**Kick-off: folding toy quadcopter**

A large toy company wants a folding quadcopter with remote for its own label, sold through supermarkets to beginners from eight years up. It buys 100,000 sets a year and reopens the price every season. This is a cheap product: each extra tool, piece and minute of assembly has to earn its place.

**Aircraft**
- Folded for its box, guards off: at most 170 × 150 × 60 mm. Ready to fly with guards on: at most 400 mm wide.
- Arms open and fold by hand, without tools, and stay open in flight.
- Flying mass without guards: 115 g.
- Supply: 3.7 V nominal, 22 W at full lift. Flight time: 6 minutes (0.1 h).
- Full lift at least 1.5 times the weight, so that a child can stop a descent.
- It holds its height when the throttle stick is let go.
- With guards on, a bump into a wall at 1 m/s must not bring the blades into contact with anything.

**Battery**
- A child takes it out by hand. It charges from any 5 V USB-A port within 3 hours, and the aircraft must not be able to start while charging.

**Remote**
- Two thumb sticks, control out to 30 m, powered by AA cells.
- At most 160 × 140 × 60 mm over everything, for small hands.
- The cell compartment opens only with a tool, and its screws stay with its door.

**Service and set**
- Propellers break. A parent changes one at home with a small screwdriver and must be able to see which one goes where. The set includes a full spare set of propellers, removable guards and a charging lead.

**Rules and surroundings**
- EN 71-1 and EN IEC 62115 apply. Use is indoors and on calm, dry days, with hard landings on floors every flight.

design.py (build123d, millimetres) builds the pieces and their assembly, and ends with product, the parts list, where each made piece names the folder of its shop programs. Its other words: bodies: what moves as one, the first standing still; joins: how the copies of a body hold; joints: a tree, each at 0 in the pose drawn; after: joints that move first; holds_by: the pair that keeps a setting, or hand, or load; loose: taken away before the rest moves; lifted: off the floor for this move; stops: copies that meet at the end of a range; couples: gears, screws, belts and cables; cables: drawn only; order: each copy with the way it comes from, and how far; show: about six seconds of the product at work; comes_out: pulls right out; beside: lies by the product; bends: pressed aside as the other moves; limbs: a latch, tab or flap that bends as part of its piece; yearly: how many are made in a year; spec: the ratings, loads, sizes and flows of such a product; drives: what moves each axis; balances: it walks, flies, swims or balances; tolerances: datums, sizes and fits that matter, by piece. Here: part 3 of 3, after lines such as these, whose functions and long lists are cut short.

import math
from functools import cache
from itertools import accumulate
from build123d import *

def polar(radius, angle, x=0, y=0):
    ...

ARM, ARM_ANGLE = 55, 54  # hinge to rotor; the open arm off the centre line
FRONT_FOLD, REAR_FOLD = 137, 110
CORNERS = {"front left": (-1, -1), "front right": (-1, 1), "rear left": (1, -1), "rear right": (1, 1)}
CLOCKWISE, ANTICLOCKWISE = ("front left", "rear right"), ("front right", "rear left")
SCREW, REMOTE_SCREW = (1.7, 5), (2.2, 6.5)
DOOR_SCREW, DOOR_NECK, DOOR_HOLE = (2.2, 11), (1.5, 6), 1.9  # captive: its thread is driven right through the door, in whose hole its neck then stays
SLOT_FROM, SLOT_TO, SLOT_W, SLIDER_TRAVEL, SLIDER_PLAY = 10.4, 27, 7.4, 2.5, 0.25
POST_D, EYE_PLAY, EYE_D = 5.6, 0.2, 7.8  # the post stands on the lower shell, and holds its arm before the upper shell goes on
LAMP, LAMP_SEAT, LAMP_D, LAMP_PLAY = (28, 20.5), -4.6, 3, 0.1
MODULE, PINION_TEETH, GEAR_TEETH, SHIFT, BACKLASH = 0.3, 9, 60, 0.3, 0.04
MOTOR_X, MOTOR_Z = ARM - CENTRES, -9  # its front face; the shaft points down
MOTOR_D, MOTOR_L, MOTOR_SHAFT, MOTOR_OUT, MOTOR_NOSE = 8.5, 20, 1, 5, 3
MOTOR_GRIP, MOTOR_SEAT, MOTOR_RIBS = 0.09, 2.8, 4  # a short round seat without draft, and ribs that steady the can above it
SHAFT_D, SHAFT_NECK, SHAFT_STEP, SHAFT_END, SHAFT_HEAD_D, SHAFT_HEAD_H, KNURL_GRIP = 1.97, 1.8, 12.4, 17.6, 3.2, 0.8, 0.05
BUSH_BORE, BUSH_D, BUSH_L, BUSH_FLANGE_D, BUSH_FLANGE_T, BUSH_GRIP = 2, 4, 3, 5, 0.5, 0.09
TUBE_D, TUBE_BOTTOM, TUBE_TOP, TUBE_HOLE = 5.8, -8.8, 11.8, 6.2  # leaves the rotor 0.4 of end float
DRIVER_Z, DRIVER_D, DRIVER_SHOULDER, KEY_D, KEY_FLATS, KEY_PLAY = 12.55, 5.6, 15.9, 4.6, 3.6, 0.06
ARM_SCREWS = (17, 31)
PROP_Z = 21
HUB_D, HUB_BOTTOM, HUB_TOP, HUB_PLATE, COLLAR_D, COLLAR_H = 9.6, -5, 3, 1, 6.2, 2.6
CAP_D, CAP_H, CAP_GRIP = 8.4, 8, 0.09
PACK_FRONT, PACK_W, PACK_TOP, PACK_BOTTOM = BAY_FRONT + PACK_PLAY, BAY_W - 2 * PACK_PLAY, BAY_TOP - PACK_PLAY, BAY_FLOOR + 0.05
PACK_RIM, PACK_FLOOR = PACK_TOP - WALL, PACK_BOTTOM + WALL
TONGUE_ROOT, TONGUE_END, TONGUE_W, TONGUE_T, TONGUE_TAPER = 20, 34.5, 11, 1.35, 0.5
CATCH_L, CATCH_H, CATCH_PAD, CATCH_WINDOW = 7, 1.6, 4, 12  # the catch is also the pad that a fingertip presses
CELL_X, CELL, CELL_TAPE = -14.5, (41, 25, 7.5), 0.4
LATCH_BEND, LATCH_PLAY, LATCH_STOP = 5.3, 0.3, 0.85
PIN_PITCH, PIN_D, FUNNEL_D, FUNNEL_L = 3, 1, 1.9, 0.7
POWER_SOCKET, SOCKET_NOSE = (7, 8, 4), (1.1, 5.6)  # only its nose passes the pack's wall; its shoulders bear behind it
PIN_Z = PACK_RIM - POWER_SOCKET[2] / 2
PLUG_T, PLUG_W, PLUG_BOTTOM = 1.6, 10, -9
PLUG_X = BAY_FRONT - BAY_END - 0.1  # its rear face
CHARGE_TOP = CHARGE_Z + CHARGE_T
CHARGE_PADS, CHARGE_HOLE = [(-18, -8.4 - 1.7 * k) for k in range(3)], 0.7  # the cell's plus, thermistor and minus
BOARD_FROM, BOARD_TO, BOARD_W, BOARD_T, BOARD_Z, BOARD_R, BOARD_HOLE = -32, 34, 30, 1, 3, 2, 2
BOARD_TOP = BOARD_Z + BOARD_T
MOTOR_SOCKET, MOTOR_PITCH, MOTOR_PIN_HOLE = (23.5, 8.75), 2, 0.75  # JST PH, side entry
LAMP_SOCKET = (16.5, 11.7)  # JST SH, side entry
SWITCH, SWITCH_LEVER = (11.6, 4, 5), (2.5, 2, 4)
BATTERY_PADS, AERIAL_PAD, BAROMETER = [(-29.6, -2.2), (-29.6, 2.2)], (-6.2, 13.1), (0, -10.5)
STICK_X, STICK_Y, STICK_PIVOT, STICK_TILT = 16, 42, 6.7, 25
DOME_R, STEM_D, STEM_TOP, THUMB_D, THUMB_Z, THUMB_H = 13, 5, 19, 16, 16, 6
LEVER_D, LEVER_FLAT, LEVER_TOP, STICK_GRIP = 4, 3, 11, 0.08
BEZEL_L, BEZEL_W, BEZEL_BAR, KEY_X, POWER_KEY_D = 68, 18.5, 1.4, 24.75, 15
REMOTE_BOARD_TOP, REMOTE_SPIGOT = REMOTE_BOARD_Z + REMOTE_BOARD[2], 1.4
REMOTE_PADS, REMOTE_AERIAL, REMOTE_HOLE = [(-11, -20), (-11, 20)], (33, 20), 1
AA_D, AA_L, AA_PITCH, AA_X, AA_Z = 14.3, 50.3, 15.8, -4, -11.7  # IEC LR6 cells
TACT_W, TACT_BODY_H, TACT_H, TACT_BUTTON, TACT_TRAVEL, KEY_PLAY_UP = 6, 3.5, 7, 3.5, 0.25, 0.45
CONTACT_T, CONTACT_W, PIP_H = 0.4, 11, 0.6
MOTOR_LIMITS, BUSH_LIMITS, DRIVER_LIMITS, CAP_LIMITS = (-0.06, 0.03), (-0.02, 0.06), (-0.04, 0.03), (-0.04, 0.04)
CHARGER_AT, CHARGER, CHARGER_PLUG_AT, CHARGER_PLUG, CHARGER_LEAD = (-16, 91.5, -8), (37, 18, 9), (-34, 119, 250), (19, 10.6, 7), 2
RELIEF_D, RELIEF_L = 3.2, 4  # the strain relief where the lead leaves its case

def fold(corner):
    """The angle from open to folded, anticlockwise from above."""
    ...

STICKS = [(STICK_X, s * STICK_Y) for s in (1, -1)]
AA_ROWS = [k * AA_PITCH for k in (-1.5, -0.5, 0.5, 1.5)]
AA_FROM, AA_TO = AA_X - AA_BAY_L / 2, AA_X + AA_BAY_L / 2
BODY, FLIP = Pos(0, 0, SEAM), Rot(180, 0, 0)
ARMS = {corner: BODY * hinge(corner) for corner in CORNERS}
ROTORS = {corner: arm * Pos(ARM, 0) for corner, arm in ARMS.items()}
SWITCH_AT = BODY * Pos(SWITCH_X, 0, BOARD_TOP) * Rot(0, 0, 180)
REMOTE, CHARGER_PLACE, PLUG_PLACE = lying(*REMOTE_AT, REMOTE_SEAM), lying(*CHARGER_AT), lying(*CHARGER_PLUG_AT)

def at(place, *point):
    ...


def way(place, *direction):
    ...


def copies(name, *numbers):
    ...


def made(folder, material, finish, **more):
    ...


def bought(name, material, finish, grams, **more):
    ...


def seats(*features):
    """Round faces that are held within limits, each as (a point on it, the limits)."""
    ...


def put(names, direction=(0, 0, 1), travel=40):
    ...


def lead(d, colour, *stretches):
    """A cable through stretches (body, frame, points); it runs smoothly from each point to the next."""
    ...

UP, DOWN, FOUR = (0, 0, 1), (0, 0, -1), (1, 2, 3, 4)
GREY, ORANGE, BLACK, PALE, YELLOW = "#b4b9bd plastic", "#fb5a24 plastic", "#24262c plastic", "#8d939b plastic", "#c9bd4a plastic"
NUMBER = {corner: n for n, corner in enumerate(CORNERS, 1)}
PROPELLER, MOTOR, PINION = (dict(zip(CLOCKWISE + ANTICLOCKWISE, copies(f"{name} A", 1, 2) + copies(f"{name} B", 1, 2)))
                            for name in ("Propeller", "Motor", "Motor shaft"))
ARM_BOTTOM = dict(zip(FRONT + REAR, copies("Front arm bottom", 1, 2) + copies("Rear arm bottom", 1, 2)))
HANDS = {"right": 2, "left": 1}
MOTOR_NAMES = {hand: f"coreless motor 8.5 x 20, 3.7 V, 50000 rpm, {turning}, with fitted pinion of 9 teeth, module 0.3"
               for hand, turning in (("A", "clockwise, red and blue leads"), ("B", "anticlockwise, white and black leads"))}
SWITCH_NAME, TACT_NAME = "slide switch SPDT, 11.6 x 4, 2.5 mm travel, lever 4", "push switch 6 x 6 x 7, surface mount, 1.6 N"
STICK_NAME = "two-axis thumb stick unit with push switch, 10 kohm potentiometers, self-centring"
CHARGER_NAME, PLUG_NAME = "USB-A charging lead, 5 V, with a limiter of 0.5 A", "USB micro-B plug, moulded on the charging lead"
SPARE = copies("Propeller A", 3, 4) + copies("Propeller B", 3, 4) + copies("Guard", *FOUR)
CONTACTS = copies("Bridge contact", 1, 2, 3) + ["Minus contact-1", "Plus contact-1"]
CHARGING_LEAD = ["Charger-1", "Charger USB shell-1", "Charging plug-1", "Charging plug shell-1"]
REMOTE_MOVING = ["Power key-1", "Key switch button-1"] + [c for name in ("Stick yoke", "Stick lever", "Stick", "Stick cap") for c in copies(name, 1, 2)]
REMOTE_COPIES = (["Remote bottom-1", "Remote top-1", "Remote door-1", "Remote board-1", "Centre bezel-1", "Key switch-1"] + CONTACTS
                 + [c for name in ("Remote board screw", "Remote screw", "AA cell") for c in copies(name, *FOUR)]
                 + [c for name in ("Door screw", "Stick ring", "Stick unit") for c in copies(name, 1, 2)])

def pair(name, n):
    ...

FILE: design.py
def arm_steps(corner, n):
    return [
        {"group": f"gear {n}", "steps": [{"put": [f"Rotor shaft-{n}"]}, put(f"Rotor gear-{n}")]},
        {"group": f"drive {n}", "steps": [{"put": [f"Motor mount-{n}"]}, put(f"Bush-{2 * n - 1}", UP, 10),
                                          put(f"Bush-{2 * n}", DOWN, 10), put([MOTOR[corner], PINION[corner]], UP, 30),
                                          put(f"@gear {n}", DOWN), put(f"Propeller driver-{n}", UP, 12)]},
        {"group": f"arm {n}", "steps": [{"put": [f"Arm top-{n}"]}, put(f"@drive {n}", DOWN, 30), put(pair("Mount screw", n), DOWN, 25),
                                        put(ARM_BOTTOM[corner], DOWN, 25), put(pair("Arm screw", n), DOWN, 25)]},
    ]


def motor_lead(corner, pole, colour):
    """From the brush cap down inside the bulge, along the arm, round the eye on the side that the arm folds away from, and through the stub to its plug.
    The S in the stub gives the 10 mm that folding takes. pole: 1 for plus, which goes to pin 1 of every socket, -1 for the switched lead."""
    (sx, sy), side = CORNERS[corner], -math.copysign(1, fold(corner))
    k = pole * sx * sy
    top, y, z, pin = MOTOR_Z + MOTOR_L, 0.45 * k, 0.45 * k, MOTOR_SOCKET[0] + k * MOTOR_PITCH / 2
    in_arm = [(MOTOR_X + 1.5, 1.7 * k, top - 0.4), (MOTOR_X, 1.2 * k, top + 1.6), (MOTOR_X - 3, y, top + 1.5),
              (MOTOR_X - 4.9, y, top - 1.2), (MOTOR_X - 5, y, 6), (MOTOR_X - 7, side * 1.2 + y, 3),
              (ARM_SCREWS[1], side * 3.7, z + 0.6), (ARM_SCREWS[0], side * 3.8, z + 0.5), (10, side * 2.8, z), (5.4, side * 1.8, z),
              *[(*polar(EYE_D / 2 + 0.5, side * a), z) for a in (36, 62, 90)]]
    in_stub = [(u, side * v, z + up) for u, v, up in ((-4.6, 3.4, 0), (-10, 3.2, 1), (-15, 3.6, 2.4), (-20, 5, 3),
                                                      (-24.2, 3.8, 4), (-24.6, 0.4, 5), (-21.4, -2, 5.2),
                                                      (-21, -5.2, 4.8), (-25, -6.8, 4.8), (-31, -6.2, 5.2))]
    return lead(0.7, colour, (f"{corner} arm", ARMS[corner], in_arm), ("frame", ARMS[corner], in_stub),
                ("frame", BODY, [(sx * (pin + 1.2), sy * (20.6 - 0.5 * k), BOARD_TOP + 2.4), (sx * pin, sy * (MOTOR_SOCKET[1] + 7.4), BOARD_TOP + 2.4)]))


def lamp_lead(corner, pole, colour):
    """pole: 1 for the anode, which goes to pin 1 of every socket, -1 for the cathode. The right sockets are turned about."""
    sx, sy = CORNERS[corner]
    k = pole * sx * sy
    pin, y = LAMP_SOCKET[0] + k / 2, LAMP[1] + 1.25 * k
    run = [(LAMP[0], y, LAMP_SEAT + 5), (LAMP[0] - 1.5, y, 2.4), (22, 20.5 + 0.35 * k, 3.4),
           (pin + 0.8, 18.6 - 0.4 * k, BOARD_TOP + 1.4), (pin, LAMP_SOCKET[1] + 4, BOARD_TOP + 1.4)]
    return lead(0.6, colour, ("frame", BODY, [(sx * x, sy * y, z) for x, y, z in run]))


def power_lead(k, colour):
    return lead(1.4, colour, ("battery pack", BODY, [(CELL_X, 2 * k, PIN_Z - 1), (PACK_FRONT + POWER_SOCKET[0], 2 * k, PIN_Z)]))


def charge_lead(x, y, colour):
    return lead(0.7, colour, ("battery pack", BODY, [(x, y, CHARGE_TOP), (x + 0.3, y, CHARGE_TOP + 2), (x + 1.6, 0.95 * y, CHARGE_TOP + 3.3),
                                                     (CELL_X, 0.9 * y, CHARGE_TOP + 3.5)]))


CHARGER_RUN = [(-47, 101), (-52, 118), (-47, 137), (-33, 146), (-15, 147), (2, 139), (8, 127), (1, 109),
               (1, 104), (11, 112), (15, 137), (8, 158), (-6, 166), (-19, 158), (-17, 143), (-5, 137), (6, 145),
               (3, 158), (-10, 156), (-23, 136), (-20, 112), (-6, 105), (12, 100), (24, 92),
               (37, 101), (42, 121), (35, 143), (18, 163), (-2, 171), (-20, 163), (-26, 145)]
CHARGER_OVER = [0, 0, 0, 0, 2, 2, 0, 0, 0, 2, 0, 0, 0, 0, 4, 0, 4, 2, 2, 0, 0, 2, 4, 0, 0, 0, 0, 0, 0, 2, 2]

product = {
    "name": "Folding toy quadcopter drone",
    "yearly": 100000,
    "pieces": {
        "Lower shell": made("lower_shell", "ABS", GREY),
        "Upper shell": made("upper_shell", "ABS", GREY),
        "Light strip": made("light_strip", "PC", "#f5873c plastic"),
        "Power slider": made("power_slider", "ABS", ORANGE),
        "Flight board": made("flight_board", "FR4", "green"),
        "Barometer pad": made("barometer_pad", "foam", "black foam"),
        "Battery tray": made("battery_tray", "ABS", GREY),
        "Battery lid": made("battery_lid", "ABS", GREY),
        "Charge board": made("charge_board", "FR4", "green"),
        "Detent leaf": made("detent_leaf", "acetal (POM)", "white plastic", flexible=True),
        "Arm top": made("arm_top", "ABS", GREY),
        "Front arm bottom": made("front_arm_bottom", "ABS", GREY),
        "Rear arm bottom": made("rear_arm_bottom", "ABS", GREY),
        "Motor mount": made("motor_mount", "acetal (POM)", BLACK),
        "Rotor gear": made("rotor_gear", "acetal (POM)", "white plastic"),
        "Rotor shaft": made("rotor_shaft", "stainless steel 304", "steel"),
        "Propeller driver": made("propeller_driver", "PA6", BLACK),
        "Propeller A": made("propeller_a", "PP", ORANGE),
        "Propeller B": made("propeller_b", "PP", ORANGE),
        "Cap": made("cap", "ABS", "chrome"),
        "Guard": made("guard", "PP", GREY),
        "Remote bottom": made("remote_bottom", "ABS", BLACK),
        "Remote top": made("remote_top", "ABS", BLACK),
        "Remote door": made("remote_door", "ABS", BLACK),
        "Remote board": made("remote_board", "FR4", "green"),
        "Stick ring": made("stick_ring", "ABS", PALE),
        "Centre bezel": made("centre_bezel", "ABS", PALE),
        "Power key": made("power_key", "ABS", PALE),
        "Stick": made("stick", "ABS", BLACK),
        "Stick cap": made("stick_cap", "ABS", PALE),
        **{f"{name} screw": {"bought": "TAPPING {}x{}".format(*size)} for size, names in (
            (SCREW, ("Body", "Hinge", "Arm", "Mount", "Propeller", "Board", "Leaf")), (REMOTE_SCREW, ("Remote", "Remote board")))
           for name in names},
        "Door screw": bought("captive thread-forming screw {} x {} for battery doors, neck {} x {}, pan head".format(*DOOR_SCREW, *DOOR_NECK),
                             "steel", "zinc steel", 0.33,
                             threads=[{"male": True, "d": DOOR_SCREW[0], "pitch": -0.99, "from": [0, 0, -DOOR_NECK[1]], "to": [0, 0, -DOOR_SCREW[1]]}]),
        **{f"Motor {hand}": bought(name, "steel, nickel plated", "nickel", 5.47) for hand, name in MOTOR_NAMES.items()},
        **{f"Motor shaft {hand}": bought(name, "stainless steel and brass", "brass", 0.33) for hand, name in MOTOR_NAMES.items()},
        "Bush": bought("oiled sintered bronze bush 2 x 4 x 3, flange 5 x 0.5", "sintered bronze", "bronze", 0.24),
        "Lamp": {"bought": "LED 3", "finish": "clear"},
        "Slide switch": bought(SWITCH_NAME, "zinc steel", "zinc steel", 0.51),
        "Switch lever": bought(SWITCH_NAME, "pom", "black plastic", 0.04),
        "Motor socket": bought("JST PH socket S2B-PH-K, 2 poles, 2 A", "PA6", "white plastic", 0.18),
        "Motor plug": bought("JST PH plug PHR-2, 2 poles, 2 A", "PA6", "white plastic", 0.12),
        "Lamp socket": bought("JST SH socket SM02B-SRSS, 2 poles, 1 A", "PA6", "white plastic", 0.06),
        "Lamp plug": bought("JST SH plug SHR-02V, 2 poles, 1 A", "PA6", "white plastic", 0.04),
        "Bay plug": bought("battery connector, 2 gilt pins with solder tails, 10 A", "PA6", "black plastic", 0.35),
        "Power socket": bought("battery connector socket with shoulders and funnels, 2 poles, 10 A", "PA6", "black plastic", 0.35),
        "Charging socket": bought("USB micro-B socket Molex 105017-0001, 1.8 A", "stainless steel", "steel", 0.25),
        "Flight cell": bought("lithium polymer battery 752540, 3.7 V, 0.6 Ah, 25 C, with protection board and thermistor",
                              "cell in aluminium foil", "aluminium", 14.7),
        "Charger": bought(CHARGER_NAME, "PVC", YELLOW, 6),
        "Charger USB shell": bought(CHARGER_NAME, "steel", "nickel", 1.5),
        "Charging plug": bought(PLUG_NAME, "PVC", YELLOW, 1.8),
        "Charging plug shell": bought(PLUG_NAME, "steel", "nickel", 0.25),
        "Stick unit": bought(STICK_NAME, "steel and nylon", "zinc steel", 3.5),
        "Stick yoke": bought(STICK_NAME, "pom", "white plastic", 0.1),
        "Stick lever": bought(STICK_NAME, "pom", "black plastic", 0.3),
        "Key switch": bought(TACT_NAME, "pa6", "black plastic", 0.25),
        "Key switch button": bought(TACT_NAME, "pom", "grey plastic", 0.06),
        "AA cell": {"bought": "CELL AA"},
        "Bridge contact": bought("AA battery contact plate, double, with spring", "spring steel", "nickel", 1.2, flexible=True),
        "Minus contact": bought("AA battery contact plate with spring and solder tag", "spring steel", "nickel", 0.7, flexible=True),
        "Plus contact": bought("AA battery contact plate with solder tag", "spring steel", "nickel", 0.45),
    },
    "bodies": {
        "frame": ["Lower shell-1"],
        "slider": ["Power slider-1", "Switch lever-1"],
        "battery pack": ["Battery tray-1", "Battery lid-1", "Flight cell-1", "Power socket-1", "Charge board-1", "Charging socket-1"],
        **{f"{c} arm": [f"Arm top-{n}", ARM_BOTTOM[c], f"Motor mount-{n}", MOTOR[c]]
           + pair("Arm screw", n) + pair("Mount screw", n) + pair("Bush", n) for c, n in NUMBER.items()},
        **{f"{c} rotor": [f"{name}-{n}" for name in ("Rotor shaft", "Rotor gear", "Propeller driver", "Propeller screw", "Cap")] + [PROPELLER[c]]
           for c, n in NUMBER.items()},
        **{f"{c} motor": [PINION[c]] for c in CORNERS},
        "charging lead": CHARGING_LEAD,
        "remote": REMOTE_COPIES,
        **{f"{hand} yoke": [f"Stick yoke-{n}"] for hand, n in HANDS.items()},
        **{f"{hand} stick": [f"Stick lever-{n}", f"Stick-{n}", f"Stick cap-{n}"] for hand, n in HANDS.items()},
        "power key": ["Key switch button-1", "Power key-1"],
    },
    # "glue" under the cell and the barometer pad is adhesive tape, and "weld" is ultrasonic
    # "press" between a plug and its socket is the connector's friction lock, and at the cell contacts it is a barb
    "joins": [
        ["Light strip-1", "Upper shell-1", "glue"], ["Power slider-1", "Switch lever-1", "press"],
        ["Slide switch-1", "Flight board-1", "solder"], ["Barometer pad-1", "Upper shell-1", "glue"],
        ["Battery lid-1", "Battery tray-1", "weld"], ["Flight cell-1", "Battery tray-1", "glue"], ["Charging socket-1", "Charge board-1", "solder"],
        *[join for c, n in NUMBER.items() for join in (
            [f"Lamp-{n}", "Lower shell-1", "glue"], [f"Motor socket-{n}", "Flight board-1", "solder"], [f"Lamp socket-{n}", "Flight board-1", "solder"],
            [f"Motor plug-{n}", f"Motor socket-{n}", "press"], [f"Lamp plug-{n}", f"Lamp socket-{n}", "press"],
            [MOTOR[c], f"Motor mount-{n}", "press"], *[[bush, f"Motor mount-{n}", "press"] for bush in pair("Bush", n)],
            [f"Rotor gear-{n}", f"Rotor shaft-{n}", "press"], [f"Propeller driver-{n}", f"Rotor shaft-{n}", "press"], [f"Cap-{n}", PROPELLER[c], "press"])],
        ["Centre bezel-1", "Remote top-1", "glue"], ["Key switch-1", "Remote board-1", "solder"],
        *[[contact, "Remote bottom-1", "press"] for contact in CONTACTS],
        *[join for n in (1, 2) for join in (
            [f"Stick ring-{n}", "Remote top-1", "glue"], [f"Stick unit-{n}", "Remote board-1", "solder"],
            [f"Stick-{n}", f"Stick lever-{n}", "press"], [f"Stick cap-{n}", f"Stick-{n}", "press"])],
    ],
    # The moulds are fitted at these seats after the first shots, so that each press fit keeps its grip
    "tolerances": {
        "Motor mount": seats(((MOTOR_X - (MOTOR_D - MOTOR_GRIP) / 2, 0, MOTOR_Z + MOTOR_SEAT / 2), MOTOR_LIMITS),
                             *[((ARM + (BUSH_D - BUSH_GRIP) / 2, 0, z), BUSH_LIMITS) for z in (TUBE_TOP - BUSH_L / 2, TUBE_BOTTOM + BUSH_L / 2)]),
        "Propeller driver": seats((((SHAFT_NECK - KNURL_GRIP) / 2, 0, (DRIVER_Z + SHAFT_END) / 2), DRIVER_LIMITS)),
        **{f"Propeller {hand}": seats(((COLLAR_D / 2, 0, HUB_TOP + COLLAR_H / 2), CAP_LIMITS)) for hand in MOTOR_NAMES},
        "Cap": seats((((COLLAR_D - CAP_GRIP) / 2, 0, COLLAR_H / 2), CAP_LIMITS)),
        "Stick": seats(((STEM_D / 2, 0, (THUMB_Z + STEM_TOP) / 2), CAP_LIMITS)),
        "Stick cap": seats((((STEM_D - STICK_GRIP) / 2, 0, (THUMB_Z + STEM_TOP) / 2), CAP_LIMITS)),
    },
    "joints": [
        *[joint for c, n in NUMBER.items() for joint in (
            {"name": f"{c} fold", "type": "hinge", "on": "frame", "moves": f"{c} arm",
             "at": at(ARMS[c], 0, 0, 0), "axis": [0, 0, math.copysign(1, fold(c))], "range": [0, abs(fold(c))],
             "holds_by": [f"Detent leaf-{n}", ARM_BOTTOM[c]], "lifted": True,
             "after": {f"{end} {c.split()[1]} rotor": 135 for end in ("front", "rear")[c.startswith("front"):]}},
            {"name": f"{c} rotor", "type": "hinge", "on": f"{c} arm", "moves": f"{c} rotor",
             "at": at(ROTORS[c], 0, 0, PROP_Z), "axis": [0, 0, -1 if c in CLOCKWISE else 1]},
            {"name": f"{c} motor", "type": "hinge", "on": f"{c} arm", "moves": f"{c} motor",
             "at": at(ARMS[c], MOTOR_X, 0, MOTOR_Z), "axis": [0, 0, -1 if c in CLOCKWISE else 1]})],
        {"name": "power", "type": "slide", "on": "frame", "moves": "slider",
         "at": at(SWITCH_AT, 0, 0, SWITCH[2]), "axis": [-1, 0, 0], "range": [0, SLIDER_TRAVEL]},
        {"name": "battery", "type": "slide", "on": "frame", "moves": "battery pack",
         "at": at(BODY, 0, 0, PIN_Z), "axis": [1, 0, 0], "range": [0, 68], "comes_out": True, "lifted": True,
         "after": {"battery latch": LATCH_BEND}},
        {"name": "charging lead", "type": "slide", "on": "frame", "moves": "charging lead",
         "at": at(CHARGER_PLACE, 0, 0, 0), "axis": [0, 1, 0], "range": [0, 30], "loose": True},
        {"name": "remote", "type": "slide", "on": "frame", "moves": "remote", "at": at(REMOTE, 0, 0, 0), "axis": [0, 0, 1], "range": [0, 60], "loose": True},
        # A stick keeps no setting: springs inside the bought unit bring it back to the middle
        *[{"name": name, "type": "hinge", "on": on, "moves": moves, "at": at(REMOTE, *STICKS[n - 1], STICK_PIVOT),
           "axis": way(REMOTE, *axis), "range": [-STICK_TILT, STICK_TILT], "holds_by": held}
          for (hand, n), names in zip(HANDS.items(), (("pitch stick", "roll stick"), ("throttle stick", "yaw stick")))
          for name, on, moves, axis, held in ((names[0], "remote", f"{hand} yoke", (0, 1, 0), [f"Stick yoke-{n}", f"Stick unit-{n}"]),
                                              (names[1], f"{hand} yoke", f"{hand} stick", (1, 0, 0), [f"Stick lever-{n}", f"Stick yoke-{n}"]))],
        {"name": "power key", "type": "slide", "on": "remote", "moves": "power key",
         "at": at(REMOTE, KEY_X, 0, REMOTE_BOARD_TOP + TACT_H), "axis": [0, 0, -1], "range": [0, TACT_TRAVEL]},
    ],
    "limbs": [
        {"name": "battery latch", "of": "Battery tray-1", "box": [[TONGUE_ROOT, -TONGUE_W / 2 - 0.5, PACK_BOTTOM - CATCH_H - 0.5],
                                                                  [TONGUE_END + 0.5, TONGUE_W / 2 + 0.5, PACK_FLOOR + 0.2]],
         "at": at(BODY, TONGUE_ROOT, 0, PACK_FLOOR - TONGUE_T / 2), "axis": [0, -1, 0], "range": [0, LATCH_BEND]},
    ],
    "bends": [[f"Detent leaf-{n}", ARM_BOTTOM[c]] for c, n in NUMBER.items()],
    "stops": [{"joint": f"{c} fold", "at": end, "between": [f"Arm top-{n}", "Upper shell-1"]} for c, n in NUMBER.items() for end in (0, abs(fold(c)))],
    "couples": [{"follows": f"{c} motor", "drive": f"{c} rotor", "ratio": -GEAR_TEETH / PINION_TEETH, "between": [PINION[c], f"Rotor gear-{n}"]}
                for c, n in NUMBER.items()],

    # The propeller is keyed on the driver's flats, so its drag never reaches its screw
    "drives": [{"joint": f"{c} rotor", "by": [MOTOR[c], PINION[c]], "rated": 0.005, "peak": 0.008, "speed": 37200} for c in CORNERS],
    "balances": True,
    # The remote is a product of its own that lies beside the aircraft, with all that is in it
    "beside": SPARE + CHARGING_LEAD + REMOTE_COPIES + REMOTE_MOVING,
    #   VBAT 3.7 V, 8 A at most: cell -> protection board -> power socket -> bay plug -> two 1.4 mm leads -> flight board J1.
    #   Motors, 2 A each at most: between VBAT and one of the switches Q1 to Q4, with a flyback diode; sockets J2 to J5, two 0.7 mm leads each.
    #   Pin 1 of every socket is VBAT and takes the red or white lead; motors A turn the clockwise rotors, motors B the anticlockwise ones.
    #   A divider on each switch gives the controller that motor's back voltage in a pause of the pulses, every 5 ms. The pulse width is held to
    #   what drives 2 A against it (a quarter at standstill), and a motor that stands for 0.1 s under power stops all four.
    #   +3V0, 60 mA: VBAT -> slide switch -> regulator -> controller, gyro, barometer, radio; lamps on J6 to J9 from controller pins, 5 mA each.
    #   Switch off, lost signal or a stick command: the gates are pulled low and all motors stop. There is no brake, encoder or stop button.
    #   Charging, with the pack out of the aircraft: 5 V from the charging lead or any USB lead -> charging socket -> charge board (0.3 A up to 4.2 V,
    #   watching the cell's thermistor) -> three 0.7 mm leads -> protection board.
    #   Remote, 6 V, 40 mA: four AA cells -> contacts -> two leads -> remote board J1 -> fuse, diode -> 3.3 V regulator -> controller, sticks, radio, sounder.
    #   Held down, the right stick trims the way that it is tilted; a press on the left one takes off or lands, a long press changes the speed.
    "cables": [
        *[motor_lead(c, pole, colour) for c in CORNERS for pole, colour in zip((1, -1), ("red", "blue") if c in CLOCKWISE else ("white", "black"))],
        *[lamp_lead(c, pole, colour) for c in CORNERS for pole, colour in ((1, "red"), (-1, "black"))],
        *[lead(1.4, colour, ("frame", BODY, [(PLUG_X - PLUG_T - 2, k * PIN_PITCH / 2, PIN_Z),
                                             (x - 2.4, k * 1.8, PIN_Z + 1.2), (x - 1.6, y, -0.8), (x, y, BOARD_Z)]))
          for k, colour, (x, y) in zip((-1, 1), ("red", "black"), BATTERY_PADS)],
        *[power_lead(k, colour) for k, colour in ((-1, "red"), (1, "black"))],
        *[charge_lead(*pad, colour) for pad, colour in zip(CHARGE_PADS, ("red", "white", "black"))],
        # The two aerials, a quarter wave each
        lead(0.7, "grey", ("frame", BODY, [(*AERIAL_PAD, BOARD_TOP), (AERIAL_PAD[0] - 1, AERIAL_PAD[1] - 0.5, 7), (-12, 11, 10.4), (-31, 9, 10.4)])),
        lead(0.7, "grey", ("remote", REMOTE, [(*REMOTE_AERIAL, REMOTE_BOARD_TOP), (REMOTE_AERIAL[0] + 2, REMOTE_AERIAL[1] - 2, 6), (37, 8, 7), (32, -4, 6)])),
        *[lead(1.2, colour, ("remote", REMOTE, [(AA_FROM + CONTACT_T, row, AA_Z + 11), (AA_FROM + 8, row, 1.5), (x - 4, y, 4.5), (x, y, REMOTE_BOARD_TOP)]))
          for colour, row, (x, y) in zip(("black", "red"), (AA_ROWS[0], AA_ROWS[-1]), REMOTE_PADS)],
        {**lead(CHARGER_LEAD, "yellow", ("charging lead", CHARGER_PLACE * Pos(-CHARGER[0] / 2 - RELIEF_L, 0), [(0, 0, CHARGER[2] / 2), (-3, 0.5, 4)]),
                ("charging lead", Pos(0, 0, CHARGER_LEAD / 2), [(*p, z) for p, z in zip(CHARGER_RUN, CHARGER_OVER)]),
                ("charging lead", PLUG_PLACE, [(-CHARGER_PLUG[0] / 2 - 7, 0, 3.5), (-CHARGER_PLUG[0] / 2 - 3, 0, CHARGER_PLUG[2] / 2)])), "finish": YELLOW},
    ],
    "order": [
        *[step for c, n in NUMBER.items() for step in arm_steps(c, n)],
        {"group": "board", "steps": [{"put": ["Flight board-1"]}, put(["Slide switch-1", "Switch lever-1"]),
                                     put(copies("Motor socket", *FOUR) + copies("Lamp socket", *FOUR))]},
        {"group": "deck", "steps": [{"put": ["Upper shell-1"]}, put(["Light strip-1", "Barometer pad-1"], DOWN, 25)]},
        {"group": "charger", "steps": [{"put": ["Charge board-1"]}, put("Charging socket-1")]},
        {"group": "pack", "steps": [{"put": ["Battery tray-1"]}, put("@charger"), put(["Flight cell-1", "Power socket-1"]), put("Battery lid-1")]},
        {"put": ["Lower shell-1"]}, put(copies("Detent leaf", *FOUR)), put(copies("Leaf screw", *FOUR), DOWN, 25),
        put(copies("Lamp", *FOUR) + ["Bay plug-1"]), put("@board"), put(copies("Board screw", *FOUR)),
        *[put(f"@arm {n}") for n in FOUR],
        *[{"put": [f"Motor plug-{n}", f"Lamp plug-{n}"], "path": [[0, 7 * CORNERS[c][1], 0], [0, 0, 30]]} for c, n in NUMBER.items()],
        put("Power slider-1"), put("@deck"), put(copies("Hinge screw", *FOUR) + copies("Body screw", *FOUR), DOWN, 25),
        put(list(PROPELLER.values())), put(copies("Propeller screw", *FOUR)), put(copies("Cap", *FOUR)), put("@pack", (1, 0, 0), 70),
        {"group": "remote board", "steps": [{"put": ["Remote board-1"]}, put(["Key switch-1", "Key switch button-1"]),
                                            *[put([f"Stick unit-{n}", f"Stick yoke-{n}", f"Stick lever-{n}"]) for n in (1, 2)], put(copies("Stick", 1, 2))]},
        {"group": "remote face", "steps": [{"put": ["Remote top-1"]}, put(copies("Stick ring", 1, 2) + ["Centre bezel-1"]), put("Power key-1", DOWN, 25)]},
        {"group": "remote", "steps": [{"put": ["Remote bottom-1"]}, put(CONTACTS, DOWN, 25), put("@remote board"),
                                      put(copies("Remote board screw", *FOUR)), put("@remote face"),
                                      put(copies("Remote screw", *FOUR), DOWN, 30), put(copies("Stick cap", 1, 2)),
                                      put(copies("AA cell", *FOUR), DOWN, 25), put("Remote door-1", DOWN, 10),
                                      put(copies("Door screw", 1, 2), DOWN, 15)]},
        put("@remote"), put(SPARE[4:]), {"put": SPARE[:4], "path": [[0, 0, 3], [0, 0, 60]]},
        put(["Charger-1", "Charger USB shell-1"]), put(["Charging plug-1", "Charging plug shell-1"]),
    ],
    "show": [
        {"move": {"power": SLIDER_TRAVEL, "charging lead": 30}, "light": True, "seconds": 0.4},
        {"move": {"throttle stick": STICK_TILT, **{f"{c} rotor": 720 for c in CORNERS}}, "seconds": 1, "steady": True},
        {"move": {"throttle stick": 0, "pitch stick": STICK_TILT, **{f"{c} rotor": 2160 - 45 * c.startswith("rear") for c in CORNERS}},
         "seconds": 1.6, "steady": True},
        {"move": {"pitch stick": 0, "power": 0}, "seconds": 0.3},
        {"move": {"front left fold": FRONT_FOLD, "front right fold": FRONT_FOLD, "front left rotor": 2172, "front right rotor": 2168}, "seconds": 1},
        {"move": {"rear left fold": REAR_FOLD, "rear right fold": REAR_FOLD, "rear left rotor": 2143, "rear right rotor": 2144}, "seconds": 1},
    ],
    "spec": {"grams": 115, "volts": 3.7, "watts": 22, "run_hours": 0.1},
}
